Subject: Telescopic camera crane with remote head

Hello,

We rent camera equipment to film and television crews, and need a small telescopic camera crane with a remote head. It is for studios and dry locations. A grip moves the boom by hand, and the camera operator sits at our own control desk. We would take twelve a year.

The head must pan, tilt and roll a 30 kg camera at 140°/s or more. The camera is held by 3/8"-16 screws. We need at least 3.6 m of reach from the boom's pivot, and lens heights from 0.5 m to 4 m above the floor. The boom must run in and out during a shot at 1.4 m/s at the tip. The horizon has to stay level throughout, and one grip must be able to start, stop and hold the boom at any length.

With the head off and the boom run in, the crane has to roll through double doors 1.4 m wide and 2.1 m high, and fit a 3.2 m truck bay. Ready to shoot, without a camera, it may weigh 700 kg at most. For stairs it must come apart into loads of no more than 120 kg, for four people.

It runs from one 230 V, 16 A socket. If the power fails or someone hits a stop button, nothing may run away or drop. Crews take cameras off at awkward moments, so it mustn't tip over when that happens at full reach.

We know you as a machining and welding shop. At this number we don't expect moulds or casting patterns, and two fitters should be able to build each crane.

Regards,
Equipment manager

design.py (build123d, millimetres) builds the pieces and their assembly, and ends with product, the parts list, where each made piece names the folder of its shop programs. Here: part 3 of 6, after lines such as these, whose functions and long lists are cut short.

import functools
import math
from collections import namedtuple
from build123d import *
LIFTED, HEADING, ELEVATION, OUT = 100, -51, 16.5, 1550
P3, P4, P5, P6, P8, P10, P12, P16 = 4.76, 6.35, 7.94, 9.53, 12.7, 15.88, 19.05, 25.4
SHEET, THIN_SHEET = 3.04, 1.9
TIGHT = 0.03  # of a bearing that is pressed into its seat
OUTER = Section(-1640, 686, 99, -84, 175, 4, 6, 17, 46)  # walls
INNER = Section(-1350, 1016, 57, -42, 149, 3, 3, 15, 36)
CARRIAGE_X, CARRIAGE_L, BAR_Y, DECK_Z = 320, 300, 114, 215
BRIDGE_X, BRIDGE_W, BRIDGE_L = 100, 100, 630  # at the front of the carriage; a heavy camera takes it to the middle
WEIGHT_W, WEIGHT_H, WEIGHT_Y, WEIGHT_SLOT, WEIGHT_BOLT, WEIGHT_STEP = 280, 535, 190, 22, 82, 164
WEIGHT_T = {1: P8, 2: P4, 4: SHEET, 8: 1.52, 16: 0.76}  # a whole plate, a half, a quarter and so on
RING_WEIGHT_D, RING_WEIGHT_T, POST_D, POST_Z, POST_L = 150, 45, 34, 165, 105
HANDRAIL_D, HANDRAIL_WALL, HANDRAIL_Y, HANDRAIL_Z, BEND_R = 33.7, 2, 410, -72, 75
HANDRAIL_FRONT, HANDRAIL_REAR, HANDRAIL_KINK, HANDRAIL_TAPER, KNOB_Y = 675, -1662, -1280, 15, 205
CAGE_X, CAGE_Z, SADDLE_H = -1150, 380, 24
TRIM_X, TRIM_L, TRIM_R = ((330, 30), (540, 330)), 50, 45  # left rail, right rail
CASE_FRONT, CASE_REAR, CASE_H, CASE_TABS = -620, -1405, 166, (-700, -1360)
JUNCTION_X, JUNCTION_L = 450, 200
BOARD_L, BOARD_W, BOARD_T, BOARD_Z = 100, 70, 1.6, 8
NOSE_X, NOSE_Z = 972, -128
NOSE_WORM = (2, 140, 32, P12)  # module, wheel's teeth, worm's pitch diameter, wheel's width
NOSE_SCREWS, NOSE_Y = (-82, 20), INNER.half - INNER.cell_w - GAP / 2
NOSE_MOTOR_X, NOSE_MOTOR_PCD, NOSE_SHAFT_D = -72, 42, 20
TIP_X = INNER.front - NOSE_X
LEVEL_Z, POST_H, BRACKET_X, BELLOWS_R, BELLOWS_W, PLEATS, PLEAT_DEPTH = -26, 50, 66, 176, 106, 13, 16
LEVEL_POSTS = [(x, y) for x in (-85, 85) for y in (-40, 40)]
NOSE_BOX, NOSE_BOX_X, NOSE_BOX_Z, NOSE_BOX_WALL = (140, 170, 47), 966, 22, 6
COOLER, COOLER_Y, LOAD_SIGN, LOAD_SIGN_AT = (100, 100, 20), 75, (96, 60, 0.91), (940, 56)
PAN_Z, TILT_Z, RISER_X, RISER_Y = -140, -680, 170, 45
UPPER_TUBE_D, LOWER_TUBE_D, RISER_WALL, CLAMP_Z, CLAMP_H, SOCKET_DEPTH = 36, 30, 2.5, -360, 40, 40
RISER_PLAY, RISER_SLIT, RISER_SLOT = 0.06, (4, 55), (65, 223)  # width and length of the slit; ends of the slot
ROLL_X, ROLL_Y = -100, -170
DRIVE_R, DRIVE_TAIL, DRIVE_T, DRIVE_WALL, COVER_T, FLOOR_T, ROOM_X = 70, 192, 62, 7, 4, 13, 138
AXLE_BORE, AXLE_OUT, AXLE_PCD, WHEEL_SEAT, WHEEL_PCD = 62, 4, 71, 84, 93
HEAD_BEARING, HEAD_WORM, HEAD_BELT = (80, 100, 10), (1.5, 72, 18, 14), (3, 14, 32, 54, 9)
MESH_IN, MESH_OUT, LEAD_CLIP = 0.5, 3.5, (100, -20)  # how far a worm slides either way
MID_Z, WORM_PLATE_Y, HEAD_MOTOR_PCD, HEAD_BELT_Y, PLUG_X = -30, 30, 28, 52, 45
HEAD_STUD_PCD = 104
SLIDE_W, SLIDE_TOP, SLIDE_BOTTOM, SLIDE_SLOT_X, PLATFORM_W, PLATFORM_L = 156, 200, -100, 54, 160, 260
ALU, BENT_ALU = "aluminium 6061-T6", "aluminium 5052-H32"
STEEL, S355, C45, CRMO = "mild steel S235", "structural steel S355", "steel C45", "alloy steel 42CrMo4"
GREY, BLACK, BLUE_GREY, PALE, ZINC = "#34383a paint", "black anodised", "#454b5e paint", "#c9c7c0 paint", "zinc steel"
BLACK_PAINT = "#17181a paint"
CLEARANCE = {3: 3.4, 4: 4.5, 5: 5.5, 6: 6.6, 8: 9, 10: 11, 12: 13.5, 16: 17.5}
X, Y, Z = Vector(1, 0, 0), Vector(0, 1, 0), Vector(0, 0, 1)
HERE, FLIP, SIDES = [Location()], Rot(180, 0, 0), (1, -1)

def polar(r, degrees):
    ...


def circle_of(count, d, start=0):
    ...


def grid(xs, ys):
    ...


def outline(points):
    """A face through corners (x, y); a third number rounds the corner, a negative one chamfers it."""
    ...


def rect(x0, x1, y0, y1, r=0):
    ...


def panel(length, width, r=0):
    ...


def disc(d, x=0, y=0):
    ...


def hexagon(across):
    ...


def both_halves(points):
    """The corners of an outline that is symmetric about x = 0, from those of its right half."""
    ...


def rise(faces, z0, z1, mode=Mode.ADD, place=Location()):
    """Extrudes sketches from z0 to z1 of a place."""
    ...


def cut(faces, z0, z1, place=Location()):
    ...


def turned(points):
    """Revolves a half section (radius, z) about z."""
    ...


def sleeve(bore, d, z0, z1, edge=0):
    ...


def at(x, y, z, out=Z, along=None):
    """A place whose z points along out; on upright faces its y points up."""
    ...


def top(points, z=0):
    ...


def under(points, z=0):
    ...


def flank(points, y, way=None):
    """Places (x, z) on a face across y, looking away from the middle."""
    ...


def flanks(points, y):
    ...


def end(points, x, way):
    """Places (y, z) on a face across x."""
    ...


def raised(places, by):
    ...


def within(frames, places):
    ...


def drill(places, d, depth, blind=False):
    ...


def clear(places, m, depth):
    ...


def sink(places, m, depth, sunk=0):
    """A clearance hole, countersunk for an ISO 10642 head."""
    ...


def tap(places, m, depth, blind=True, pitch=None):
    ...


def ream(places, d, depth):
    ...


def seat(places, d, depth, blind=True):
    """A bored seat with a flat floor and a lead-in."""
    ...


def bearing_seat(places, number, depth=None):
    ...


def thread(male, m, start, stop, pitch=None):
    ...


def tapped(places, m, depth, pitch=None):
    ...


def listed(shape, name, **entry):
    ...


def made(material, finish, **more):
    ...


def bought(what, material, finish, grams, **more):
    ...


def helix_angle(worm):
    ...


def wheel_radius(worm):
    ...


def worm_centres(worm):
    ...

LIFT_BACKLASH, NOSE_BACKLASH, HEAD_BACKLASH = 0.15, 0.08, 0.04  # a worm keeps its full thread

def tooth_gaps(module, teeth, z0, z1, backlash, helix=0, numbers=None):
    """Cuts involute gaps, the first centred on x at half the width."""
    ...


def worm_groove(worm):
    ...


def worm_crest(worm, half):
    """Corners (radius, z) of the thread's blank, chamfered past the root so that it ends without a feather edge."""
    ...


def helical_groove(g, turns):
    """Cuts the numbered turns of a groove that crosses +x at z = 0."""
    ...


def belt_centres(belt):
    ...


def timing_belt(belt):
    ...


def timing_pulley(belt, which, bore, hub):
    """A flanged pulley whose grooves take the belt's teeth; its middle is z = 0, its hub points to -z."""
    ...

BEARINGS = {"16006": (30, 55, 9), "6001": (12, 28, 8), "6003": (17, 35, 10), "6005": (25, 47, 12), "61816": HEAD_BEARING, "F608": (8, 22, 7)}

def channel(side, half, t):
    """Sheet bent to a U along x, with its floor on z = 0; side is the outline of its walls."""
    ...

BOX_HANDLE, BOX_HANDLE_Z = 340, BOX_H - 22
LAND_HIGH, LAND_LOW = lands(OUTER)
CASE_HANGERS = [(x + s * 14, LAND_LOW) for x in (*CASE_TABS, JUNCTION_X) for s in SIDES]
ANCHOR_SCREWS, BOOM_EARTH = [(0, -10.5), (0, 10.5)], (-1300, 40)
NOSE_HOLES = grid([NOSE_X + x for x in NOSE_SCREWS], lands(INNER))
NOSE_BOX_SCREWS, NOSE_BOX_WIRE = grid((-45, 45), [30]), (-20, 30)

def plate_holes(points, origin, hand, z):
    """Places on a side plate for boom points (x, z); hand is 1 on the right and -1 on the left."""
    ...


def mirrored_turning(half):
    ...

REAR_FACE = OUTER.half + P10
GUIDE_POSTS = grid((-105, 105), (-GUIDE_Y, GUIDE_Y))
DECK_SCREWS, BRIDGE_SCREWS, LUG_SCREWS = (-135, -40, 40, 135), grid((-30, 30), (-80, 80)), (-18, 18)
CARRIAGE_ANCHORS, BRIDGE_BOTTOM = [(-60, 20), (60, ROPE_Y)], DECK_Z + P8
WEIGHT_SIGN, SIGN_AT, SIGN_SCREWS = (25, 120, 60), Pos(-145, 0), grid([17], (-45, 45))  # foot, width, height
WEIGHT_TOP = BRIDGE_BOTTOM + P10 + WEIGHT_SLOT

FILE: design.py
@made(ALU, BLACK)
def make_carriage_deck():
    with BuildPart() as part:
        rise(panel(CARRIAGE_L, 2 * (BAR_Y + P12), 6), 0, P8)
        sink(top(grid(DECK_SCREWS, (-BAR_Y - P12 / 2, BAR_Y + P12 / 2)), P8), 8, P8)
        sink(within(top(CARRIAGE_ANCHORS), top(ANCHOR_SCREWS, P8)), 5, P8)
        sink(top(GUIDE_POSTS, P8), 6, P8)
        tap(within(top(grid((0, BRIDGE_X), [0])), top(BRIDGE_SCREWS, P8)), 8, P8, False)
        tap(within([SIGN_AT], top(SIGN_SCREWS, P8)), 3, P8, False)
    return part.part


@made(BENT_ALU, BLACK)
def make_weight_sign():
    """Reads: weights on and off only with the boom run in, level and braked"""
    (foot, width, height), t = WEIGHT_SIGN, THIN_SHEET
    with BuildPart() as part:
        rise(outline([(0, 0, 2 * t), (foot, 0), (foot, t), (t, t, t), (t, height), (0, height)]), -width / 2, width / 2, place=at(0, 0, 0, -Y))
        rise(rect(-width / 2, width / 2, -10, height, 6), -1, foot + 1, Mode.INTERSECT, at(0, 0, 0, X))
        clear(top(SIGN_SCREWS, t), 3, t)
    return part.part


@made("aluminium 7075-T6", BLACK)
def make_weight_bridge():
    with BuildPart() as part:
        rise(panel(BRIDGE_W, BRIDGE_L, 10), 0, P10)
        sink(top(BRIDGE_SCREWS + grid(LUG_SCREWS, (P16 / 2 - WEIGHT_Y, WEIGHT_Y - P16 / 2)), P10), 8, P10)
    return part.part


@made(ALU, BLACK)
def make_weight_lug():
    drop = BRIDGE_BOTTOM - WEIGHT_TOP + WEIGHT_BOLT
    with BuildPart() as part:
        rise(outline(both_halves([(30, -24, 24), (30, drop)])), -P16, 0)
        tap(HERE, 16, P16, False)
        tap(flank(grid(LUG_SCREWS, [-P16 / 2]), drop), 8, 17)
    return part.part


def weight_plate(share):
    """On its upper slot it hangs with its middle near the tilt axis; the lower one raises it, and is for use with the rear cage taken off."""
    t = WEIGHT_T[share]
    with BuildPart() as part:
        rise(rect(-WEIGHT_W / 2, WEIGHT_W / 2, -WEIGHT_H, 0, 8), 0, t)
        for down in (0, WEIGHT_STEP):
            cut([Pos(0, -down - WEIGHT_SLOT - 9) * panel(BRIDGE_W + 5, 18, 2), disc(17.5, 0, -down - WEIGHT_BOLT)], 0, t)
    return part.part


@made(STEEL, PALE)
def make_flat_weight():
    return weight_plate(1)


@made(STEEL, PALE)
def make_half_weight():
    return weight_plate(2)


@made(STEEL, PALE)
def make_quarter_weight():
    return weight_plate(4)


@made(STEEL, PALE)
def make_eighth_weight():
    return weight_plate(8)


@made(STEEL, PALE)
def make_sixteenth_weight():
    return weight_plate(16)


WEIGHT_PLATES = dict(zip(WEIGHT_T, (make_flat_weight, make_half_weight, make_quarter_weight, make_eighth_weight, make_sixteenth_weight)))


@made(STEEL, BLACK_PAINT)
def make_ring_weight():
    """Goes on either post, or over the left upright of the rear cage when the camera is heavy."""
    with BuildPart() as part:
        sleeve(POST_D + 0.6, RING_WEIGHT_D, 0, RING_WEIGHT_T, 1.5)
    return part.part


POST_SHOULDER = POST_L - RING_WEIGHT_T + 0.5


@made(STEEL, "blackened steel", threads=[thread(True, 16, -15, -4)])
def make_weight_post():
    with BuildPart() as part:
        turned([(0, -15), (8, -15, -1.3), (8, -4), (6.6, -4), (6.6, 0), (21, 0, -0.5), (21, POST_SHOULDER, -0.5), (POST_D / 2, POST_SHOULDER), (POST_D / 2, POST_L, -1), (0, POST_L)])
        tap([Pos(0, 0, POST_L)], 10, 22)
    return part.part


TRIM_GAP, TRIM_T, TRIM_SCREWS = 0.75, 38, grid((-31, 31), [TRIM_L / 2])


def trim_half():
    rise(outline([(TRIM_GAP, -TRIM_R), (TRIM_T, -TRIM_R, 8), (TRIM_T, TRIM_R, 8), (TRIM_GAP, TRIM_R)]), 0, TRIM_L)
    cut(disc(HANDRAIL_D), 0, TRIM_L)


@made(STEEL, BLACK_PAINT)
def make_trim_weight_cap():
    with BuildPart() as part:
        trim_half()
        clear(end(TRIM_SCREWS, TRIM_T, 1), 8, TRIM_T - TRIM_GAP)
    return part.part


@made(STEEL, BLACK_PAINT)
def make_trim_weight_base():
    with BuildPart() as part:
        trim_half()
        tap(end(TRIM_SCREWS, TRIM_GAP, -1), 8, 18)
    return part.part


# ======== Handrails

HANDRAIL_END = REAR_FACE + 1
HANDRAIL_PATH = [(HANDRAIL_FRONT, HANDRAIL_END), (HANDRAIL_FRONT, HANDRAIL_Y), (HANDRAIL_KINK, HANDRAIL_Y), (HANDRAIL_REAR, HANDRAIL_Y - (HANDRAIL_KINK - HANDRAIL_REAR) * math.tan(math.radians(HANDRAIL_TAPER))), (HANDRAIL_REAR, HANDRAIL_END)]
CAGE_H = CAGE_Z - HANDRAIL_Z
HOOP_PATH = [(-HANDRAIL_Y, SADDLE_H), (-HANDRAIL_Y, CAGE_H), (HANDRAIL_Y, CAGE_H), (HANDRAIL_Y, SADDLE_H)]
CAGE_BAR_PATH = [(CAGE_X - SADDLE_H, CAGE_H), (HANDRAIL_REAR, CAGE_H), (HANDRAIL_REAR, SADDLE_H)]
HANDRAIL_HOLES = [(HANDRAIL_FRONT, KNOB_Y), (HANDRAIL_REAR, KNOB_Y), (CAGE_X, HANDRAIL_Y)]


def bent_tube(points):
    with BuildLine() as path:
        FilletPolyline(*points, radius=BEND_R)
    ring = Plane(points[0], z_dir=Vector(points[1]) - Vector(points[0])) * Face(Wire.make_circle(HANDRAIL_D / 2), [Wire.make_circle(HANDRAIL_D / 2 - HANDRAIL_WALL)])
    sweep(ring, path.wire())


@made(STEEL, BLACK_PAINT)
def make_handrail():
    with BuildPart() as part:
        bent_tube(HANDRAIL_PATH)
        clear(top(HANDRAIL_HOLES, HANDRAIL_D / 2), 8, HANDRAIL_D)
    return part.part


@made(STEEL, BLACK_PAINT)
def make_cage_hoop():
    with BuildPart() as part:
        bent_tube(HOOP_PATH)
        clear(top(grid((-KNOB_Y, KNOB_Y), [CAGE_H]), HANDRAIL_D / 2), 8, HANDRAIL_D)
    return part.part


@made(STEEL, BLACK_PAINT)
def make_cage_bar():
    with BuildPart() as part:
        bent_tube(CAGE_BAR_PATH)
    return part.part


RAIL_STUB_D = HANDRAIL_D - 2 * HANDRAIL_WALL - 0.4


@made(C45, "blackened steel")
def make_handrail_stub():
    with BuildPart() as part:
        turned([(5.5, 0), (RAIL_STUB_D / 2, 0, -0.5), (RAIL_STUB_D / 2, 120, -2), (8.5, 120), (8.5, 15), (5.5, 15)])
        clear(flank([(0, KNOB_Y - REAR_FACE)], RAIL_STUB_D / 2), 8, RAIL_STUB_D)
    return part.part


@bought("saddle connector for 33.7 x 2 tube, M8, knurled plug", "zinc die casting", BLACK_PAINT, 120, threads=[thread(False, 8, HANDRAIL_D / 2, 45)])
def make_saddle_connector():
    with BuildPart() as part:
        turned([(4, 8), (HANDRAIL_D / 2, 8), (HANDRAIL_D / 2, SADDLE_H), (HANDRAIL_D / 2 - HANDRAIL_WALL, SADDLE_H), (HANDRAIL_D / 2 - HANDRAIL_WALL, 54, -1), (4, 54)])
        cut(disc(HANDRAIL_D), -20, 20, at(0, 0, 0, X))
    return part.part


# ======== Electronics unit and junction box, in the boom's coordinates

CASE_Z, CASE_X, CASE_Y = OUTER.bottom - CASE_H, (CASE_FRONT + CASE_REAR) / 2, OUTER.half + SHEET
CASE_AT, JUNCTION_AT = Pos(CASE_X, 0, CASE_Z), Pos(JUNCTION_X, 0, CASE_Z)
HATCH_L, HATCH_H, HATCH_Z = 100, 74, 70
HATCH_SCREWS = grid((6 - HATCH_L / 2, HATCH_L / 2 - 6), (6 - HATCH_H / 2, HATCH_H / 2 - 6))
BULKHEAD_SCREWS, GLANDS = (35, 135), grid((-50, 0, 50), [70])
CASE_BULKHEADS, JUNCTION_BULKHEADS = (CASE_FRONT - P6, CASE_REAR + P6), (JUNCTION_X + JUNCTION_L / 2 - P6, JUNCTION_X - JUNCTION_L / 2 + P6)
CASE_SOCKETS, FANS, STOP_BUTTON = grid([-672], (-120, -165, -210)), grid((-766, -983), [-158]), (-875, -150)
DISPLAY, BREAKER, CASE_HANDLE = (-1335, -135), (-1335, -185), (-1090, -228)
CASE_HANDLE_SCREWS = [(CASE_HANDLE[0] + s * BOX_HANDLE / 2, CASE_HANDLE[1]) for s in SIDES]
FAN_SCREWS, BOARD_HOLES = grid((-35.75, 35.75), (-35.75, 35.75)), grid((5 - BOARD_L / 2, BOARD_L / 2 - 5), (5 - BOARD_W / 2, BOARD_W / 2 - 5))
CASE_BOARDS = top([(-730, -55), (-730, 22), (-850, -55), (-850, 22)], CASE_Z)
EARTH_STUD = (-1230, 72)
BoxedUnit = namedtuple("BoxedUnit", "length width height place terminals")
UNITS = {
    "main supply": BoxedUnit(295, 127, 41, Pos(-1235, -20, CASE_Z + SHEET), 4),
    "control supply": BoxedUnit(129, 97, 30, Pos(-1000, -35, CASE_Z + SHEET), 4),
    "servo drive": BoxedUnit(150, 90, 36, at(-1250, -OUTER.half, -142, Y), 4),
    "contactor": BoxedUnit(75, 45, 70, at(-1080, -OUTER.half, -142, Y), 4),
    "fuses": BoxedUnit(90, 60, 32, at(-875, -OUTER.half, -142, Y), 5),
    "terminals": BoxedUnit(120, 44, 40, Pos(JUNCTION_X, 0, CASE_Z + SHEET), 4),
}


def unit_terminals(name):
    u = UNITS[name]
    return grid([u.length / 2 - 7], [(u.width - 20) * (k / (u.terminals - 1) - 0.5) for k in range(u.terminals)])


def unit_holes(name):
    length, width = UNITS[name][:2]
    return under(grid((10 - length / 2, length / 2 - 10), (10 - width / 2, width / 2 - 10)))


def unit_screws(*names):
    return [UNITS[name].place * p * Pos(0, 0, SHEET) for name in names for p in unit_holes(name)]


def bulkhead_screws(pair):
    return flanks(grid((pair[0] + P6 / 2, pair[1] - P6 / 2), [CASE_Z + z for z in BULKHEAD_SCREWS]), CASE_Y)


CASE_SEAM, PANEL_AT = 50, at(0, -OUTER.half, 0, -Y)  # above this height the right wall is a panel, welded on


def case(origin, front, rear, tabs, pair, is_panel):
    """A tray whose tabs hang on the boom's lower chords, or its panel; gives what brings boom places to it."""
    x, high = origin.position.X, LAND_LOW - CASE_Z + 12
    ears = [p for tab in tabs for p in ((tab - x + 26, CASE_H), (tab - x + 26, high, 4), (tab - x - 26, high, 4), (tab - x - 26, CASE_H))]
    upper = [(front[0] - x, CASE_SEAM), (front[1] - x, CASE_H, 3), *ears, (rear[1] - x, CASE_H, 3), (rear[0] - x, CASE_SEAM)]
    if is_panel:
        rise(outline(upper), 0, SHEET)
    else:
        channel(outline([(rear[0] - x, 0), (front[0] - x, 0), *upper]), OUTER.half, SHEET)
        cut(outline(upper), 0, SHEET, PANEL_AT)
    on_panel = lambda p: p.position.Y < -OUTER.half and p.position.Z > CASE_Z + CASE_SEAM
    local = lambda places: within([(origin * PANEL_AT if is_panel else origin).inverse()], [p for p in places if on_panel(p) == is_panel])
    clear(local(flanks([p for p in CASE_HANGERS if any(abs(p[0] - tab) < 20 for tab in tabs)], CASE_Y)), 6, SHEET)
    clear(local(bulkhead_screws(pair)), 5, SHEET)
    return local


def grille():
    return [Pos(0, y) * panel(2 * math.sqrt(38**2 - (abs(y) + 3) ** 2), 6, 3) for y in range(-30, 31, 10)]


def electronics_sheet(is_panel):
    with BuildPart() as part:
        local = case(CASE_AT, (CASE_FRONT + 5, CASE_FRONT + 45), (CASE_REAR - 5, CASE_REAR - 20), CASE_TABS, CASE_BULKHEADS, is_panel)
        for place in local(flanks(FANS, CASE_Y)):
            cut(grille(), -SHEET, 0, place)
        for place in local(flank([DISPLAY], CASE_Y)):
            cut(panel(45.4, 26.4, 1), -SHEET, 0, place)
        clear(local(within(flank(FANS, CASE_Y), top(FAN_SCREWS)) + unit_screws("main supply", "control supply", "servo drive", "contactor", "fuses")), 4, SHEET)
        clear(local(under([EARTH_STUD], CASE_Z)), 5, SHEET)
        drill(local(flank([STOP_BUTTON], CASE_Y)), 22.3, SHEET)
        drill(local(flank(CASE_SOCKETS + [BREAKER], CASE_Y)), 16.2, SHEET)
        clear(local(flank(CASE_HANDLE_SCREWS, CASE_Y)), 6, SHEET)
        tap(local(within(flank([DISPLAY], CASE_Y), top(grid((-29, 29), [0])))), 3, SHEET, False)
        drill(local(within(CASE_BOARDS, under(BOARD_HOLES))), 4.2, SHEET)
    return part.part


@made(BENT_ALU, BLACK_PAINT)
def make_electronics_case():
    return electronics_sheet(False)


@made(BENT_ALU, BLACK_PAINT)
def make_electronics_panel():
    return electronics_sheet(True)


def junction_sheet(is_panel):
    front, rear = JUNCTION_X + JUNCTION_L / 2 + 4, JUNCTION_X - JUNCTION_L / 2 - 4
    with BuildPart() as part:
        local = case(JUNCTION_AT, (front, front + 1), (rear, rear - 1), [JUNCTION_X], JUNCTION_BULKHEADS, is_panel)
        clear(local(unit_screws("terminals")), 4, SHEET)
    return part.part


@made(BENT_ALU, BLACK_PAINT)
def make_junction_case():
    return junction_sheet(False)


@made(BENT_ALU, BLACK_PAINT)
def make_junction_panel():
    return junction_sheet(True)


def bulkhead(glands):
    with BuildPart() as part:
        rise(outline(both_halves([(OUTER.half, SHEET + 0.3, 4), (OUTER.half, CASE_H - 0.5)])), 0, P6)
        for way in SIDES:
            tap(end(grid(BULKHEAD_SCREWS, [P6 / 2]), way * OUTER.half, way), 5, 12)
        if glands:
            tap(top(glands, P6), 16, P6, False, 1.5)
        else:
            cut(Pos(0, HATCH_Z) * panel(HATCH_L - 24, HATCH_H - 24, 6), 0, P6)
            tap(within([Pos(0, HATCH_Z)], top(HATCH_SCREWS, P6)), 3, P6, False)
    return part.part


@made(BENT_ALU, "white paint")
def make_junction_hatch():
    with BuildPart() as part:
        rise(panel(HATCH_L, HATCH_H, 4), 0, THIN_SHEET)
        clear(top(HATCH_SCREWS, THIN_SHEET), 3, THIN_SHEET)
    return part.part


@made(ALU, BLACK)
def make_bulkhead():
    return bulkhead([])


@made(ALU, BLACK)
def make_gland_bulkhead():
    return bulkhead(GLANDS)


def unit(name):
    length, width, height = UNITS[name][:3]
    with BuildPart() as part:
        rise(panel(length, width, 2), 0, height)
        cut(rect(length / 2 - 14, length / 2, 4 - width / 2, width / 2 - 4), height / 2, height)
        rise([disc(5, *p) for p in unit_terminals(name)], height / 2, height / 2 + 3)
        tap(unit_holes(name), 4, 6)
    return part.part


def bought_unit(name, what, finish, grams):
    return bought(what, "sheet metal and electronics", finish, grams, threads=tapped(unit_holes(name), 4, 6))


@bought_unit("main supply", "enclosed power supply 230 V to 48 V 2000 W, 42 A, with fan and mains fuse", "aluminium", 1950)
def make_main_supply():
    return unit("main supply")


@bought_unit("control supply", "enclosed power supply 230 V to 24 V 108 W, 4.5 A, with mains fuse", "aluminium", 340)
def make_control_supply():
    return unit("control supply")


@bought_unit("servo drive", "servo drive 48 V, 20 A, 40 A peak, with braking resistor and limit inputs", "blue paint", 520)
def make_servo_drive():
    return unit("servo drive")


@bought_unit("contactor", "DC contactor 48 V 80 A, coil 24 V 3 W", "grey plastic", 380)
def make_contactor():
    return unit("contactor")


@bought_unit("fuses", "fuse block with cover, four blade fuses 58 V 7.5 A", "black plastic", 110)
def make_fuse_block():
    return unit("fuses")


@bought_unit("terminals", "terminal block, 12 ways, for camera power and video", "grey plastic", 150)
def make_terminal_block():
    return unit("terminals")


@bought("axial fan 80 x 80 x 25, 24 V 2 W, threaded inserts", "PBT", "black plastic", 85, threads=tapped(top(FAN_SCREWS), 4, 12))
def make_fan():
    with BuildPart() as part:
        rise(panel(80, 80, 4), -25, 0)
        cut(disc(76), -25, 0)
        rise([disc(34), panel(78, 3), panel(3, 78)], -3, 0)
        rise(disc(34), -22, -3)
        for k in range(7):
            rise(rect(14, 35.5, -9, 9), -0.6, 0.6, place=Rot(0, 0, 360 * k / 7) * Pos(0, 0, -13) * Rot(38, 0, 0))
        tap(top(FAN_SCREWS), 4, 12)
    return part.part


@bought("emergency stop button 22 mm, 40 mm head, twist release, 2 NC", "pa6", "red plastic", 56, threads=[thread(True, 22, 0, -20, 1.5)])
def make_stop_button():
    with BuildPart() as part:
        turned([(0, -44), (10, -44), (10, -20), (11, -20), (11, 0), (14.75, 0), (14.75, 11), (10, 11), (10, 20), (20, 24), (20, 39, 8), (0, 39)])
    return part.part


@functools.cache
def panel_nut(m, pitch=1.5):
    height = 6 if m > 20 else 4
    with BuildPart() as part:
        rise(hexagon(m + 5), 0, height)
        cut(disc(m), 0, height)
    return listed(part.part, f"Panel nut M{m}", bought=f"panel nut M{m}x{pitch}", material="nickel-plated brass", finish="nickel", threads=[thread(False, m, 0, height, pitch)])


TAG_T, TAG_L, TAG_D = 1, 21.8, 6.7


@functools.cache
def ring_terminal(m):
    with BuildPart() as part:
        rise([disc(9.5), rect(0, 10, -2.5, 2.5)], 0, TAG_T)
        rise(disc(TAG_D), 8.3, TAG_L, place=at(0, 0, TAG_D / 2, X))
        clear([Pos(0, 0, TAG_T)], m, TAG_T)
    return listed(part.part, f"Earth tag M{m}", bought=f"insulated ring tongue for an M{m} stud, 4 to 6 mm2", material="tinned copper", finish="yellow plastic", grams=2)


@bought("two-pole mains switch and thermal circuit breaker 16 A 250 V, push-pull, panel mount M16", "pa6", "black plastic", 30, threads=[thread(True, 16, 0, -12, 1.5)])
def make_breaker():
    with BuildPart() as part:
        turned([(0, -40), (7, -40), (7, -12), (8, -12), (8, 0), (11, 0), (11, 3), (5, 3), (5, 10, 1), (0, 10)])
    return part.part


@bought("panel display, two digits, 24 V 0.5 W", "pa6", "#401010 plastic", 25)
def make_display():
    with BuildPart() as part:
        rise(panel(68, 32, 3), 0, 3)
        rise(panel(45, 26, 1), -20, 0)
        clear(top(grid((-29, 29), [0]), 3), 3, 3)
    return part.part


@bought("circular panel socket, LEMO M series size 2, 10 contacts of 0.9 mm, 60 V 8 A each, keyed, screw-locked, M16 front mount", "nickel-plated brass", "nickel", 18, threads=[thread(True, 16, 0, -11, 1.5), thread(False, 14, 10, 2, 1)])
def make_socket():
    with BuildPart() as part:
        turned([(0, -11), (8, -11, -0.6), (8, 0), (10, 0), (10, 3), (8.5, 3), (8.5, 10), (7, 10), (7, 1), (0, 1)])
    return part.part


PLUG, PLUG_Z, PLUG_L = "circular plug, LEMO M series size 2, 10 contacts of 0.9 mm, 60 V 8 A each, keyed, screw-locked, angled, with boot", 28, 58


@bought(PLUG, "nickel-plated brass", "nickel", 28, threads=[thread(True, 14, 10, 3, 1)])
def make_plug():
    with BuildPart() as part:
        turned([(0, 3), (7, 3), (7, 10), (8.5, 10), (8.5, 20), (7.5, 20), (7.5, PLUG_Z + 8, 5), (0, PLUG_Z + 8)])
        rise(disc(12), 0, 22, place=at(0, 0, PLUG_Z, X))
    return part.part


@functools.cache
def boot(colour):
    with BuildPart() as part:
        revolve(outline([(22, 0), (PLUG_L, 0), (PLUG_L, 4.5), (22, 6.5)]).moved(Pos(0, 0, PLUG_Z)), Axis((0, 0, PLUG_Z), X))
    return listed(part.part, f"{colour.capitalize()} boot", bought=PLUG, material="TPE", finish=f"{colour} plastic", grams=3)


@bought("cable gland M16x1.5, for 5 to 10 mm", "nickel-plated brass", "nickel", 22, threads=[thread(True, 16, 0, -9, 1.5)])
def make_gland():
    with BuildPart() as part:
        turned([(5, -9), (8, -9), (8, 14), (9, 14), (9, 19, 3), (5, 19)])
        rise(hexagon(20) - disc(10), 0, 14)
    return part.part


@bought("STANDOFF M3x8", "steel", ZINC, 0.5)
def make_standoff():
    with BuildPart() as part:
        sleeve(3, 4.2, 0, BOARD_Z)
    return part.part


def circuit_board():
    with BuildPart() as part:
        rise(panel(BOARD_L, BOARD_W, 2), 0, BOARD_T)
        drill(top(BOARD_HOLES, BOARD_T), 3.2, BOARD_T)
    return part.part


@made("FR4", "green")
def make_amplifier_board():
    return circuit_board()


@made("FR4", "green")
def make_watchdog_board():
    return circuit_board()


def lead_plug(d, length):
    with BuildPart() as part:
        turned([(0, 0), (d / 6, 0), (d / 4, 0.25 * length), (0.4 * d, 0.3 * length), (0.4 * d, 0.62 * length), (d / 2, 0.62 * length), (d / 2, length, 1), (0.4 * d, length), (0.4 * d, 0.75 * length), (0, 0.75 * length)])
    return part.part


@bought("industrial plug IEC 60309, 16 A 230 V, two poles and earth, with 30 mA residual current breaker and cord grip", "pa6", "blue plastic", 120)
def make_mains_plug():
    return lead_plug(52, 125)


@bought("bayonet cable plug, 19 pins, keyed, with cord grip", "aluminium", BLACK_PAINT, 60)
def make_desk_plug():
    return lead_plug(30, 75)


CLIP_Y, CLIP_Z = -20, 13


@bought("P-clip 22 mm, rubber-lined, M5", "zinc steel", "black rubber", 14)
def make_loom_clip():
    with BuildPart() as part:
        rise(rect(-7, 7, CLIP_Y, 7, 2), 0, 1.5)
        rise(disc(25, CLIP_Y, CLIP_Z), -7, 7, place=at(0, 0, 0, X))
        cut(disc(22, CLIP_Y, CLIP_Z), -7, 7, at(0, 0, 0, X))
        clear([Pos(0, 0, 1.5)], 5, 1.5)
    return part.part


# ======== Levelling nose, from its pivot

WORM_Z, NOSE_INSIDE = worm_centres(NOSE_WORM), NOSE_Y - P8
FRONT_X, NOSE_FLOOR = TIP_X - P8, INNER.bottom - NOSE_Z
FRONT_LOW, FRONT_HIGH, FRONT_Y, NOSE_EYE_R = 100, 222, NOSE_Y - P8 / 2, 25
MOTOR_PLATE_SCREWS = grid([NOSE_MOTOR_X + P6 / 2], (WORM_Z - 14, WORM_Z + 14))
NOSE_MOTOR_SCREWS, WORM_CAP_SCREWS = circle_of(4, NOSE_MOTOR_PCD, 45), grid((-20, 20), [0])

def nose_cheek(hand):
    holes = lambda points: plate_holes(points, (0, 0), hand, P8)
    corners = [(FRONT_X, 262), (-100, 262, 6), (-100, 104, 6), (-70, 96, 10), polar(NOSE_EYE_R, 205), polar(NOSE_EYE_R, -4), (FRONT_X, NOSE_FLOOR)]
    with BuildPart() as part:
        rise([outline([(hand * p[0], *p[1:]) for p in corners]), disc(2 * NOSE_EYE_R)], 0, P8)
        bearing_seat(under([(0, 0)]), "6003")
        drill([Pos(0, 0, P8)], 24, P8 - BEARINGS["6003"][2])
        tap(holes([(x - NOSE_X, z - NOSE_Z) for x, z in NOSE_HOLES]), 6, P8, False)
        sink(holes(MOTOR_PLATE_SCREWS), 5, P8)
        tap(end(grid((FRONT_LOW, FRONT_HIGH), [P8 / 2]), hand * FRONT_X, hand), 5, 14)
    return part.part


@made(ALU, GREY)
def make_right_nose_cheek():
    return nose_cheek(1)


@made(ALU, GREY)
def make_left_nose_cheek():
    return nose_cheek(-1)


@made(ALU, GREY)
def make_nose_front():
    with BuildPart() as part:
        rise(rect(-NOSE_Y, NOSE_Y, NOSE_FLOOR, INNER.top - INNER.cell_h - NOSE_Z), 0, P8)
        cut(rect(-13, 13, 0, 139.5, 3), 0, P8)
        seat([Pos(0, WORM_Z, P8)], *BEARINGS["6001"][1:])
        drill(under([(0, WORM_Z)]), 23, P8 - BEARINGS["6001"][2])
        sink(top(grid((-FRONT_Y, FRONT_Y), [FRONT_HIGH]), P8), 5, P8)
        clear(top(grid((-FRONT_Y, FRONT_Y), [FRONT_LOW]), P8), 5, P8)
        tap(within([Pos(0, WORM_Z)], top(WORM_CAP_SCREWS, P8)), 4, P8, False)
    return part.part


@made(ALU, BLACK)
def make_worm_cap():
    with BuildPart() as part:
        rise(disc(56), 0, P3)
        cut([disc(23), rect(-29, 29, -29, -17)], 0, P3)
        sink(top(WORM_CAP_SCREWS, P3), 4, P3)
    return part.part


@made(ALU, BLACK)
def make_nose_motor_plate():
    with BuildPart() as part:
        rise(rect(-NOSE_INSIDE, NOSE_INSIDE, -24, 28), 0, P6)
        ream([Pos(0, 0, P6)], 25, P6)
        sink(top(NOSE_MOTOR_SCREWS, P6), 4, P6)
        for way in SIDES:
            tap(end([(z - WORM_Z, P6 / 2) for _, z in MOTOR_PLATE_SCREWS], way * NOSE_INSIDE, way), 5, 8)
    return part.part


NOSE_MOTOR = "DC servo gear motor 56 x 135, 48 V 150 W, 0.19 N m at 7000 rpm, 0.48 peak, planetary 12:1, with multi-turn absolute encoder"


def servo_case(d, length, boss, shaft, screws, m):
    with BuildPart() as part:
        turned([(0, -length), (0.42 * d, -length, -1), (0.42 * d, 16 - length), (d / 2, 16 - length, -1), (d / 2, 0), (boss / 2, 0), (boss / 2, 2), (shaft / 2 + 0.03, 2), (shaft / 2 + 0.03, -20), (0, -20)])
        tap(top(screws), m, 2 * m)
    return part.part


@bought(NOSE_MOTOR, "steel and copper", "steel", 1550, threads=tapped(top(NOSE_MOTOR_SCREWS), 4, 8))
def make_nose_motor():
    return servo_case(56, 135, 24.9, 10, NOSE_MOTOR_SCREWS, 4)


@bought(NOSE_MOTOR, "steel", "steel", 35)
def make_nose_motor_shaft():
    with BuildPart() as part:
        sleeve(0, 10, -20, 32, 0.4)
    return part.part


NOSE_TURNS, NOSE_WORM_L, NOSE_JOURNAL, NOSE_HUB = 4, 18, TIP_X - BEARINGS["6001"][2], NOSE_MOTOR_X + 14


@made(C45, "steel")
def make_nose_worm():
    """Its thread is hardened, and lapped in with the wheel."""
    neck, w = 11, NOSE_WORM_L
    with BuildPart() as part:
        turned([(5.01, NOSE_HUB, -0.5), (neck, NOSE_HUB, -0.5), (neck, -w), *worm_crest(NOSE_WORM, w), (8.5, w), (8.5, NOSE_JOURNAL), (6, NOSE_JOURNAL), (6, TIP_X - 0.3, -0.5), (0, TIP_X - 0.3), (0, NOSE_HUB + 21), (5.01, NOSE_HUB + 21)])
        helical_groove(worm_groove(NOSE_WORM), range(-NOSE_TURNS, NOSE_TURNS))
        tap([at(neck, 0, NOSE_HUB + 9, X)], 5, 7.5, False)
        tap([Pos(0, 0, TIP_X - 0.3)], 5, 13)
    return part.part


WHEEL_SCREWS, LUG_Y, LUG_HOLES = grid((-60, 60), [0]), NOSE_WORM[3] / 2, (-15, 15)


def nose_wheel_blank():
    tip, half = wheel_radius(NOSE_WORM) + NOSE_WORM[0], NOSE_WORM[3] / 2
    rise(disc(2 * tip), -half, half)
    cut([rect(-tip - 1, tip + 1, -tip - 1, LEVEL_Z), outline([(34, -10, 8), (96, -10, 8), (88, 42, 8), (34, 42, 8)]), outline([(-34, -10, 8), (-96, -10, 8), (-88, 42, 8), (-34, 42, 8)])], -half, half)
    ream([Pos(0, 0, half)], NOSE_SHAFT_D, 2 * half)
    tap(flank(WHEEL_SCREWS, LEVEL_Z), 8, 16, False)


@made("phosphor bronze", "bronze")
def make_nose_wheel():
    with BuildPart() as part:
        nose_wheel_blank()
        tooth_gaps(*NOSE_WORM[:2], -NOSE_WORM[3] / 2, NOSE_WORM[3] / 2, NOSE_BACKLASH, helix_angle(NOSE_WORM), range(-4, NOSE_WORM[1] // 2 + 5))
    return part.part


@made(ALU, BLACK)
def make_nose_lug():
    with BuildPart() as part:
        rise(outline(both_halves([(22, LEVEL_Z), (22, 22, 22)])), 0, P10)
        ream([Pos(0, 0, P10)], NOSE_SHAFT_D, P10)
        tap(flank(grid(LUG_HOLES, [P10 / 2]), LEVEL_Z), 6, 13)
    return part.part


@made(C45, "steel")
def make_nose_shaft():
    with BuildPart() as part:
        mirrored_turning([(0, NOSE_INSIDE + 9.5), (8.506, NOSE_INSIDE + 9.5, -0.6), (8.506, NOSE_INSIDE), (NOSE_SHAFT_D / 2 + 0.02, NOSE_INSIDE, -0.6)])
    return part.part


LEVEL_LUG_SCREWS, INCLINOMETER_X = grid(LUG_HOLES, (-LUG_Y - P10 / 2, LUG_Y + P10 / 2)), 134
HORN_X, HORN_D, HORN_FLAT, HORN_ENDS, HORN_SCREWS = 108, 16, 5, (20, 160), (29, 46)


@made(ALU, BLACK)
def make_level_plate():
    half = [(BELLOWS_R - 2, 55, 4), (-106, 55, 4), (-106, 26, 4), (-150, 26, 4)]
    with BuildPart() as part:
        rise(outline(half + [(x, -y, r) for x, y, r in half[::-1]]), -P6, 0)
        sink(under(WHEEL_SCREWS, -P6) + top(LEVEL_POSTS), 8, P6)
        sink(under(LEVEL_LUG_SCREWS, -P6) + top(grid([HORN_X], HORN_SCREWS)), 6, P6)
        tap(under(grid([INCLINOMETER_X], (-18, 18)), -P6), 4, P6, False)
    return part.part


@made(ALU, BLACK)
def make_level_post():
    with BuildPart() as part:
        sleeve(0, 20, 0, POST_H, 0.5)
        tap([Pos(0, 0, POST_H)], 8, POST_H, False)
    return part.part


HEAD_STUDS = circle_of(3, HEAD_STUD_PCD, 0)


@made(ALU, BLACK)
def make_mitchell_plate():
    with BuildPart() as part:
        rise(outline([(-125, -72, -22), (125, -72, -22), (125, 72, -22), (-125, 72, -22)]), 0, P8)  # flat cine base for three levelling bolts, without the Mitchell keyway
        cut(disc(72), 0, P8)
        sink(under(LEVEL_POSTS), 8, P8)
        clear(top(HEAD_STUDS, P8), 10, P8)
    return part.part


@bought("inclinometer, one axis, 0.1 degree, RS-485, 10 to 60 V", "aluminium", BLACK_PAINT, 45)
def make_inclinometer():
    with BuildPart() as part:
        rise(panel(30, 48, 4), 0, 12)
        clear(top(grid([0], (-18, 18)), 12), 4, 12)
    return part.part


@made(C45, BLACK_PAINT)
def make_cable_horn():
    """The head's leads are tied to it; its flat lies under the level plate."""
    with BuildPart() as part:
        sleeve(0, HORN_D, *HORN_ENDS, 2)
        cut(rect(HORN_FLAT, HORN_D, -HORN_D, HORN_D), 0, 56)
        tap([at(HORN_FLAT, 0, z, X) for z in HORN_SCREWS], 6, HORN_FLAT + HORN_D / 2, False)
    return part.part


@made(BENT_ALU, BLACK)
def make_bellows_plate():
    with BuildPart() as part:
        rise(rect(-BELLOWS_W / 2, BELLOWS_W / 2, 84, 164, 2), 0, SHEET)
        cut(rect(-13, 13, 0, 130, 3), 0, SHEET)
        clear(top(grid((-FRONT_Y, FRONT_Y), [FRONT_LOW]), SHEET), 5, SHEET)
    return part.part


@bought("pleated bellows, U section 106 wide, coated fabric, with hook-and-loop ends", "fabric", "black fabric", 90, flexible=True)
def make_bellows():
    """Spans from the level plate up to the bellows plate, in the level plate's frame."""

    def spoke(r, share):
        first = math.degrees(math.asin(LEVEL_Z / r))
        last = ELEVATION + math.degrees(math.acos((BRACKET_X + SHEET) / r))
        x, z = polar(r, first + (last - first) * share)
        return Vector(x, 0, z)

    sections = []
    for k in range(2 * PLEATS + 1):
        inner, outer = spoke(112, k / 2 / PLEATS), spoke(BELLOWS_R, k / 2 / PLEATS)
        out, fold = (outer - inner).normalized(), PLEAT_DEPTH * (k % 2)
        crest, w, t = outer - out * fold, BELLOWS_W / 2 - 0.8 * fold, 2
        half = [(inner, w - t), (inner, w), (crest, w), (crest - out * t, w - t)]
        sections.append(Wire.make_polygon([p + Y * y for p, y in half[:3]] + [p - Y * y for p, y in (half[2], half[1], half[0], half[3])] + [half[3][0] + Y * half[3][1]]))
    with BuildPart() as part:
        add(Solid.make_loft(sections, True))
    return part.part


NOSE_BOX_LID = grid((5 - NOSE_BOX[0] / 2, NOSE_BOX[0] / 2 - 5), (5, NOSE_BOX[1] - 5))
COOLER_SCREWS = grid((-33, 33), (-35, 35))
NOSE_BOARD, NOSE_SOCKETS, OFF_BUTTON = Pos(0, 115), grid((-42, 8), [55]), (28, 28)


@made(ALU, BLACK)
def make_nose_box():
    (length, width, height), wall = NOSE_BOX, NOSE_BOX_WALL
    with BuildPart() as part:
        rise(rect(-length / 2, length / 2, 0, width, 3), 0, height)
        cut(rect(wall - length / 2, length / 2 - wall, wall, width - wall, 12), 4, height)
        tap(top(NOSE_BOX_LID, height), 3, 7)
        clear(flank(NOSE_BOX_SCREWS, 0, -1), 5, wall)
        drill(flank([NOSE_BOX_WIRE], 0, -1), 9, wall)
        drill(under(NOSE_SOCKETS), 16.5, 4)
        tap(end([OFF_BUTTON], length / 2, 1), 12, wall, False, 1)
        drill(within([NOSE_BOARD], under(BOARD_HOLES)), 4.2, 4)
    return part.part


@made(BENT_ALU, BLACK)
def make_nose_box_lid():
    with BuildPart() as part:
        rise(rect(-NOSE_BOX[0] / 2, NOSE_BOX[0] / 2, 0, NOSE_BOX[1], 3), 0, SHEET)
        sink(top(NOSE_BOX_LID, SHEET), 3, SHEET)
        clear(within([Pos(0, COOLER_Y)], under(COOLER_SCREWS)), 4, SHEET)
    return part.part


@bought("extruded heat sink 100 x 100 x 20, black anodised, tapped M4", "aluminium 6063", BLACK, 260, threads=tapped(under(COOLER_SCREWS), 4, 6))
def make_nose_cooler():
    length, width, height = COOLER
    with BuildPart() as part:
        rise(panel(length, width), 0, height)
        cut([Pos(x, 0) * panel(8, width + 2) for x in range(-44, 45, 11)], 6, height)
        tap(under(COOLER_SCREWS), 4, 6, False)
    return part.part


@bought("CLINCH M5", "steel", ZINC, 0.7)
def make_clinch_nut():
    with BuildPart() as part:
        turned([(2.5, -0.9), (3.2, -0.9), (3.2, 0), (4.35, 0), (4.35, 2), (2.5, 2)])
    return part.part


@bought("snap bushing for a 9 mm hole, bore 6.5", "PA6", "black plastic", 1)
def make_grommet():
    with BuildPart() as part:
        turned([(3.25, -9), (4.5, -9, -0.5), (4.5, 0), (6, 0), (6, 1.5, 0.5), (3.25, 1.5, 0.5)])
    return part.part


@bought("panel push button 12 mm, latching, NO, 24 V 2 A", "aluminium", "red plastic", 8, threads=[thread(True, 12, 0, -12, 1)])
def make_off_button():
    with BuildPart() as part:
        turned([(0, -24), (5, -24), (5, -12), (6, -12), (6, 0), (7.5, 0), (7.5, 2), (5, 2), (5, 6, 2), (0, 6)])
    return part.part


# ======== Head drive: the axle is z, its output face looks up, the tail lies along x

HOUSING_Z, ROOM_R, WORM_X = COVER_T - DRIVE_T, DRIVE_R - DRIVE_WALL, worm_centres(HEAD_WORM)
HEAD_MOTOR_X, WHEEL_Z = WORM_X + belt_centres(HEAD_BELT), MID_Z - HEAD_WORM[3] / 2
RISER_SOCKETS, END_SOCKETS = grid([RISER_X], (-RISER_Y, RISER_Y)), grid((-RISER_Y, RISER_Y), [MID_Z])
CROSS_X, CROSS_Z = DRIVE_TAIL - SOCKET_DEPTH / 2, HOUSING_Z + SOCKET_DEPTH / 2
PLATE_X, PLATE_SCREWS = 48, ((54, 127), (54, 76))  # motor plate, worm plate
DRIVE_PLATE_SCREWS = [(x, s * (WORM_PLATE_Y + P5 / 2)) for s, xs in zip(SIDES, PLATE_SCREWS) for x in xs]
HEAD_MOTOR_SCREWS, AXLE_SCREWS, HEAD_WHEEL_SCREWS = circle_of(4, HEAD_MOTOR_PCD, 45), circle_of(6, AXLE_PCD, 30), circle_of(6, WHEEL_PCD)
BOSS_Z = HOUSING_Z + 9


def cover_screws(last):
    r = DRIVE_R - DRIVE_WALL / 2
    return [polar(r, a) for a in (105, 155, 205, 255)] + grid([70], (-r, r)) + grid([last], (1.5 - r, r - 1.5))


def drive_outline(r, tail, corner):
    return outline([(-r, -r, r), (tail, -r, corner), (tail, r, corner), (-r, r, r)])


def mesh_slots():
    """Worm and motor slide in these as one: in to take up play and wear, out of mesh to balance the camera"""
    r = CLEARANCE[4] / 2
    return [rect(x - r - MESH_IN, x + r + MESH_OUT, y - r, y + r, r) for x, y in DRIVE_PLATE_SCREWS]


def drive_housing(last):
    rise(drive_outline(DRIVE_R, DRIVE_TAIL, 4), HOUSING_Z, 0)
    cut(drive_outline(ROOM_R, ROOM_X, 8), HOUSING_Z, -FLOOR_T)
    cut(rect(HEAD_MOTOR_X - 22, ROOM_X, -ROOM_R, WORM_PLATE_Y, 8), -FLOOR_T, -6)
    bearing_seat(under([(0, 0)], -FLOOR_T), "61816", FLOOR_T - 2)
    cut(disc(92), -2, 0)
    cut(mesh_slots(), -FLOOR_T, 0)
    tap(under(cover_screws(last), HOUSING_Z), 3, 7)
    tap(flank([(PLUG_X, MID_Z)], -DRIVE_R), 16, DRIVE_WALL, False, 1.5)


@made(ALU, BLACK)
def make_pan_housing():
    with BuildPart() as part:
        drive_housing(146)
        seat(under(RISER_SOCKETS, HOUSING_Z), UPPER_TUBE_D + 0.1, SOCKET_DEPTH)
        cross = end([(y, CROSS_Z) for _, y in RISER_SOCKETS], DRIVE_TAIL, 1)
        clear(cross, 6, DRIVE_TAIL - RISER_X)
        tap(raised(cross, RISER_X - UPPER_TUBE_D / 2 - DRIVE_TAIL + 0.5), 6, RISER_X - UPPER_TUBE_D / 2 - ROOM_X + 0.5, False)
    return part.part


@made(ALU, BLACK)
def make_drive_housing():
    with BuildPart() as part:
        drive_housing(168)
        seat(end(END_SOCKETS, DRIVE_TAIL, 1), LOWER_TUBE_D + 0.1, SOCKET_DEPTH)
        cross = top(grid([CROSS_X], (-RISER_Y, RISER_Y)))
        sink(cross, 6, -MID_Z)
        tap(raised(cross, MID_Z - LOWER_TUBE_D / 2 + 0.5), 6, MID_Z - LOWER_TUBE_D / 2 - HOUSING_Z + 0.5, False)
    return part.part


def drive_cover(last):
    rise(drive_outline(DRIVE_R, DRIVE_TAIL, 4), -DRIVE_T, HOUSING_Z)
    rise(disc(2 * ROOM_R - 0.1), HOUSING_Z, BOSS_Z)
    bearing_seat([Pos(0, 0, BOSS_Z)], "61816", BOSS_Z + DRIVE_T - 2)
    cut(disc(92), 1.5 - DRIVE_T, BOSS_Z)
    cut(disc(AXLE_BORE + 6), -DRIVE_T, BOSS_Z)  # a puller takes this lip, to get at belt and motor
    sink(under(cover_screws(last), -DRIVE_T), 3, COVER_T)
    tap(under([LEAD_CLIP], -DRIVE_T), 5, COVER_T, False)


@made(ALU, BLACK)
def make_pan_cover():
    with BuildPart() as part:
        drive_cover(146)
        cut([disc(UPPER_TUBE_D + 1, *p) for p in RISER_SOCKETS], -DRIVE_T, HOUSING_Z)
    return part.part


@made(ALU, BLUE_GREY)
def make_drive_cover():
    with BuildPart() as part:
        drive_cover(168)
    return part.part


@made("aluminium 7075-T6", BLACK)
def make_hollow_axle():
    bore, r, flange = AXLE_BORE / 2, (HEAD_BEARING[0] + TIGHT) / 2, WHEEL_Z + HEAD_WORM[3]
    low, high = 2 - DRIVE_T + HEAD_BEARING[2], -2 - HEAD_BEARING[2]
    with BuildPart() as part:
        turned([(bore, AXLE_OUT, -1), (r, AXLE_OUT, -0.7), (r, high), (43, high), (43, flange + 8), (50, flange + 8, -0.5), (50, flange, -0.5), (WHEEL_SEAT / 2 - 0.02, flange), (WHEEL_SEAT / 2 - 0.02, low, -0.5), (r, low), (r, low - 9.5, -0.7), (bore, low - 9.5, -1)])
        tap(top(AXLE_SCREWS, AXLE_OUT), 5, 14)
        tap(under(HEAD_WHEEL_SCREWS, flange), 4, 8, False)
    return part.part


def head_wheel_blank():
    sleeve(WHEEL_SEAT, 2 * (wheel_radius(HEAD_WORM) + HEAD_WORM[0]), 0, HEAD_WORM[3], 0.4)
    clear(under(HEAD_WHEEL_SCREWS), 4, HEAD_WORM[3])


@made("phosphor bronze", "bronze")
def make_head_wheel():
    with BuildPart() as part:
        head_wheel_blank()
        tooth_gaps(*HEAD_WORM[:2], 0, HEAD_WORM[3], HEAD_BACKLASH, helix_angle(HEAD_WORM))
    return part.part


HEAD_TURNS, HEAD_WORM_L = 4, 14


@made(C45, "steel")
def make_head_worm():
    """Its thread is hardened, and lapped in with the wheel."""
    w, shoulder = HEAD_WORM_L, WORM_PLATE_Y - 1.5
    with BuildPart() as part:
        turned([(0, -shoulder - 8), (4, -shoulder - 8, -0.5), (4, -shoulder), (6, -shoulder), (6, -w), *worm_crest(HEAD_WORM, w), (6, w), (6, shoulder), (4, shoulder), (4, HEAD_BELT_Y + 6, -0.5), (0, HEAD_BELT_Y + 6)])
        helical_groove(worm_groove(HEAD_WORM), range(-HEAD_TURNS, HEAD_TURNS))
    return part.part


def worm_plate(reach, screws):
    """Stands on the housing's floor; x is the drive's x, y its z"""
    rise(rect(PLATE_X, reach, BOSS_Z + 1, -FLOOR_T), 0, P5)
    ream([Pos(WORM_X, MID_Z, P5)], BEARINGS["F608"][1] - 0.02, P5)
    tap(flank(grid(screws, [P5 / 2]), -FLOOR_T, 1), 4, 7.5)


@made(ALU, "aluminium")
def make_head_motor_plate():
    with BuildPart() as part:
        worm_plate(132, PLATE_SCREWS[0])
        ream(under([(HEAD_MOTOR_X, MID_Z)]), 16, P5)
        sink(within([Pos(HEAD_MOTOR_X, MID_Z)], under(HEAD_MOTOR_SCREWS)), 3, P5)
    return part.part


@made(ALU, "aluminium")
def make_head_worm_plate():
    with BuildPart() as part:
        worm_plate(82, PLATE_SCREWS[1])
    return part.part


HEAD_MOTOR = "DC servo motor 46 x 90, 48 V 180 W, 0.38 N m at 4500 rpm, 0.95 peak, with multi-turn absolute encoder"


@bought(HEAD_MOTOR, "steel and copper", "steel", 720, threads=tapped(top(HEAD_MOTOR_SCREWS), 3, 6))
def make_head_motor():
    return servo_case(46, 90, 15.9, 6, HEAD_MOTOR_SCREWS, 3)


@bought(HEAD_MOTOR, "steel", "steel", 11)
def make_head_motor_shaft():
    with BuildPart() as part:
        sleeve(0, 6, -20, HEAD_BELT_Y + 6 - WORM_PLATE_Y, 0.3)
    return part.part


def pulley_screw(bore):
    return at(0, bore / 2 + 4.5, -9, Y)


def small_pulley(which, bore):
    with BuildPart() as part:
        add(timing_pulley(HEAD_BELT, which, bore, 6))
        tap([pulley_screw(bore)], 3, 5.5, False)
    return part.part


@bought("timing pulley HTD 3M, 14 teeth, 9 mm belt, bore 6, hub with set screw", "aluminium 6061", "aluminium", 7, threads=tapped([pulley_screw(6)], 3, 4.5))
def make_head_motor_pulley():
    return small_pulley(0, 6)


@bought("timing pulley HTD 3M, 32 teeth, 9 mm belt, bore 8, hub with set screw", "aluminium 6061", "aluminium", 24, threads=tapped([pulley_screw(8)], 3, 4.5))
def make_head_worm_pulley():
    return small_pulley(1, 8)


@bought("timing belt HTD 3M, 9 wide, endless, 162 long, 54 teeth", "rubber", "black rubber", 4, flexible=True)
def make_head_belt():
    return timing_belt(HEAD_BELT)


# ======== Head frame


def axle_flange(t):
    cut(disc(52), 0, t)
    sink(top(AXLE_SCREWS, t), 5, t)


@made(ALU, BLACK)
def make_head_flange():
    with BuildPart() as part:
        rise(disc(130), 0, P8)
        cut([disc(40, *p) for p in circle_of(3, 152, 60)], 0, P8)  # lets a key at the screws that set the mesh
        axle_flange(P8)
        tap(top(HEAD_STUDS, P8), 10, P8, False)
    return part.part


LOWER_BORE = LOWER_TUBE_D - 2 * RISER_WALL
UPPER_TUBE_L = PAN_Z + HOUSING_Z + SOCKET_DEPTH - CLAMP_Z + CLAMP_H / 2
LOWER_TUBE_L = 260
STUB_TUBE_L = RISER_X + MID_Z - AXLE_OUT - (ROLL_X + DRIVE_TAIL - SOCKET_DEPTH)


@made(ALU, BLACK)
def make_upper_riser():
    """The jaws close its slit end on the lower riser."""
    width, length = RISER_SLIT
    with BuildPart() as part:
        sleeve(LOWER_TUBE_D, UPPER_TUBE_D, 0, UPPER_TUBE_L)
        cut(rect(-width / 2, width / 2, UPPER_TUBE_L - length, UPPER_TUBE_L + width, width / 2), LOWER_TUBE_D / 2 - 2, UPPER_TUBE_D, at(0, 0, 0, Y))
        clear([at(-UPPER_TUBE_D / 2, 0, UPPER_TUBE_L - CLAMP_H / 2, -X)], 6, 4)
        clear([at(UPPER_TUBE_D / 2, 0, SOCKET_DEPTH / 2, X)], 6, UPPER_TUBE_D)
    return part.part


@made(ALU, BLACK)
def make_lower_riser():
    """A screw through jaw and upper riser runs in its slot, so that the head can't drop out when the jaws are slack."""
    r = CLEARANCE[6] / 2
    with BuildPart() as part:
        sleeve(LOWER_BORE, LOWER_TUBE_D - RISER_PLAY, 0, LOWER_TUBE_L)
        cut(rect(-r, r, *RISER_SLOT, r), LOWER_BORE / 2 - 2, LOWER_TUBE_D, at(0, 0, 0, Y))
        clear(flank([(0, SOCKET_DEPTH / 2)], LOWER_TUBE_D / 2), 6, LOWER_TUBE_D)
    return part.part


@made(ALU, BLACK)
def make_roll_tube():
    with BuildPart() as part:
        sleeve(LOWER_BORE, LOWER_TUBE_D, 0, STUB_TUBE_L)
        clear(flank([(0, SOCKET_DEPTH / 2)], LOWER_TUBE_D / 2) + [at(LOWER_TUBE_D / 2, 0, STUB_TUBE_L - P12 / 2, X)], 6, LOWER_TUBE_D)
    return part.part


@bought("ribbed end plug for 30 x 2.5 tube", "LDPE", "black plastic", 3)
def make_tube_plug():
    r, ribs = LOWER_TUBE_D / 2, LOWER_TUBE_D / 2 - RISER_WALL + 0.03
    with BuildPart() as part:
        turned([(0, -5), (ribs, -5, -0.7), (ribs, 0), (r - 0.3, 0), (r - 0.3, 1.5, 1), (0, 1.5)])
    return part.part


JAW_T, JAW_SCREWS, JAW_KEEPERS = 26, grid((-13, 13), [0]), grid((-RISER_Y, RISER_Y), [0])


def riser_jaw():
    rise(outline([(TRIM_GAP, -68), (JAW_T, -68, 14), (JAW_T, 68, 14), (TRIM_GAP, 68)]), -CLAMP_H / 2, CLAMP_H / 2)
    cut([disc(UPPER_TUBE_D, 0, s * RISER_Y) for s in SIDES], -CLAMP_H / 2, CLAMP_H / 2)


@made(ALU, BLACK)
def make_outer_jaw():
    with BuildPart() as part:
        riser_jaw()
        clear(end(JAW_SCREWS, JAW_T, 1), 8, JAW_T - TRIM_GAP)
    return part.part


@made(ALU, BLACK)
def make_inner_jaw():
    with BuildPart() as part:
        riser_jaw()
        tap(end(JAW_SCREWS, JAW_T, 1), 8, JAW_T - TRIM_GAP, False)
        tap(end(JAW_KEEPERS, JAW_T, 1), 6, JAW_T - UPPER_TUBE_D / 2 + 0.5, False)
    return part.part


ARM_Y = ROLL_Y + MID_Z
ARM_END, ARM_SLIT = ARM_Y - 33, 6
ARM_SCREWS, PINCH_SCREWS = ([at(s * DRIVE_R, y, P12 / 2, X * s) for s in SIDES] for y in (ARM_Y, ARM_Y - 24))


def tilt_arm_blank():
    rise(outline(both_halves([(DRIVE_R, ARM_END, 3), (DRIVE_R, 58, 58)])), 0, P12)
    cut(rect(-38, 38, ARM_Y + 40, -62, 14), 0, P12)
    axle_flange(P12)
    seat(top(grid((-RISER_Y, RISER_Y), [ARM_Y]), P12), LOWER_TUBE_D + 0.04, P12, False)


@made(ALU, BLUE_GREY)
def make_tilt_arm():
    """Each slit seat is pinched on its roll tube; a second screw, through the tube, keeps that in."""
    with BuildPart() as part:
        tilt_arm_blank()
        cut([Pos(s * RISER_Y, 0) * rect(-ARM_SLIT / 2, ARM_SLIT / 2, ARM_END - 1, ARM_Y) for s in SIDES], 0, P12)
        clear(ARM_SCREWS + PINCH_SCREWS, 6, DRIVE_R - RISER_Y)
        tap(raised(ARM_SCREWS, RISER_Y - LOWER_TUBE_D / 2 - DRIVE_R + 0.5), 6, 18)
        tap(raised(PINCH_SCREWS, RISER_Y - ARM_SLIT / 2 - DRIVE_R), 6, 29)
    return part.part


SLIDE_SCREWS = grid((-SLIDE_SLOT_X, SLIDE_SLOT_X), (-25, 25))
PLATFORM_SCREWS, GUSSET_X, GUSSET_SCREWS, GUSSET_H = (-40, 0, 40), SLIDE_W / 2 - P6 / 2, (20, 60), 50
CAMERA_KNOBS = grid((-32, 32), [150])


@made(ALU, BLACK)
def make_roll_flange():
    with BuildPart() as part:
        rise(panel(132, 96, 10), 0, P8)
        axle_flange(P8)
        tap(top(SLIDE_SCREWS, P8), 8, P8, False)
    return part.part


@made(ALU, GREY)
def make_slide_plate():
    with BuildPart() as part:
        rise(outline(both_halves([(SLIDE_W / 2, SLIDE_BOTTOM), (SLIDE_W / 2, SLIDE_TOP, 6)])), 0, P8)
        cut([Pos(s * SLIDE_SLOT_X, 0) * rect(-4.5, 4.5, -42, SLIDE_TOP - 16, 4.5) for s in SIDES] + [rect(-35, 35, -42, SLIDE_TOP - 16, 35)], 0, P8)
        tap(flank(grid(PLATFORM_SCREWS, [P8 / 2]), SLIDE_BOTTOM), 6, 16)
        sink(under(grid((0.8 - GUSSET_X, GUSSET_X - 0.8), [SLIDE_BOTTOM + GUSSET_H - 14])), 4, P8)
    return part.part
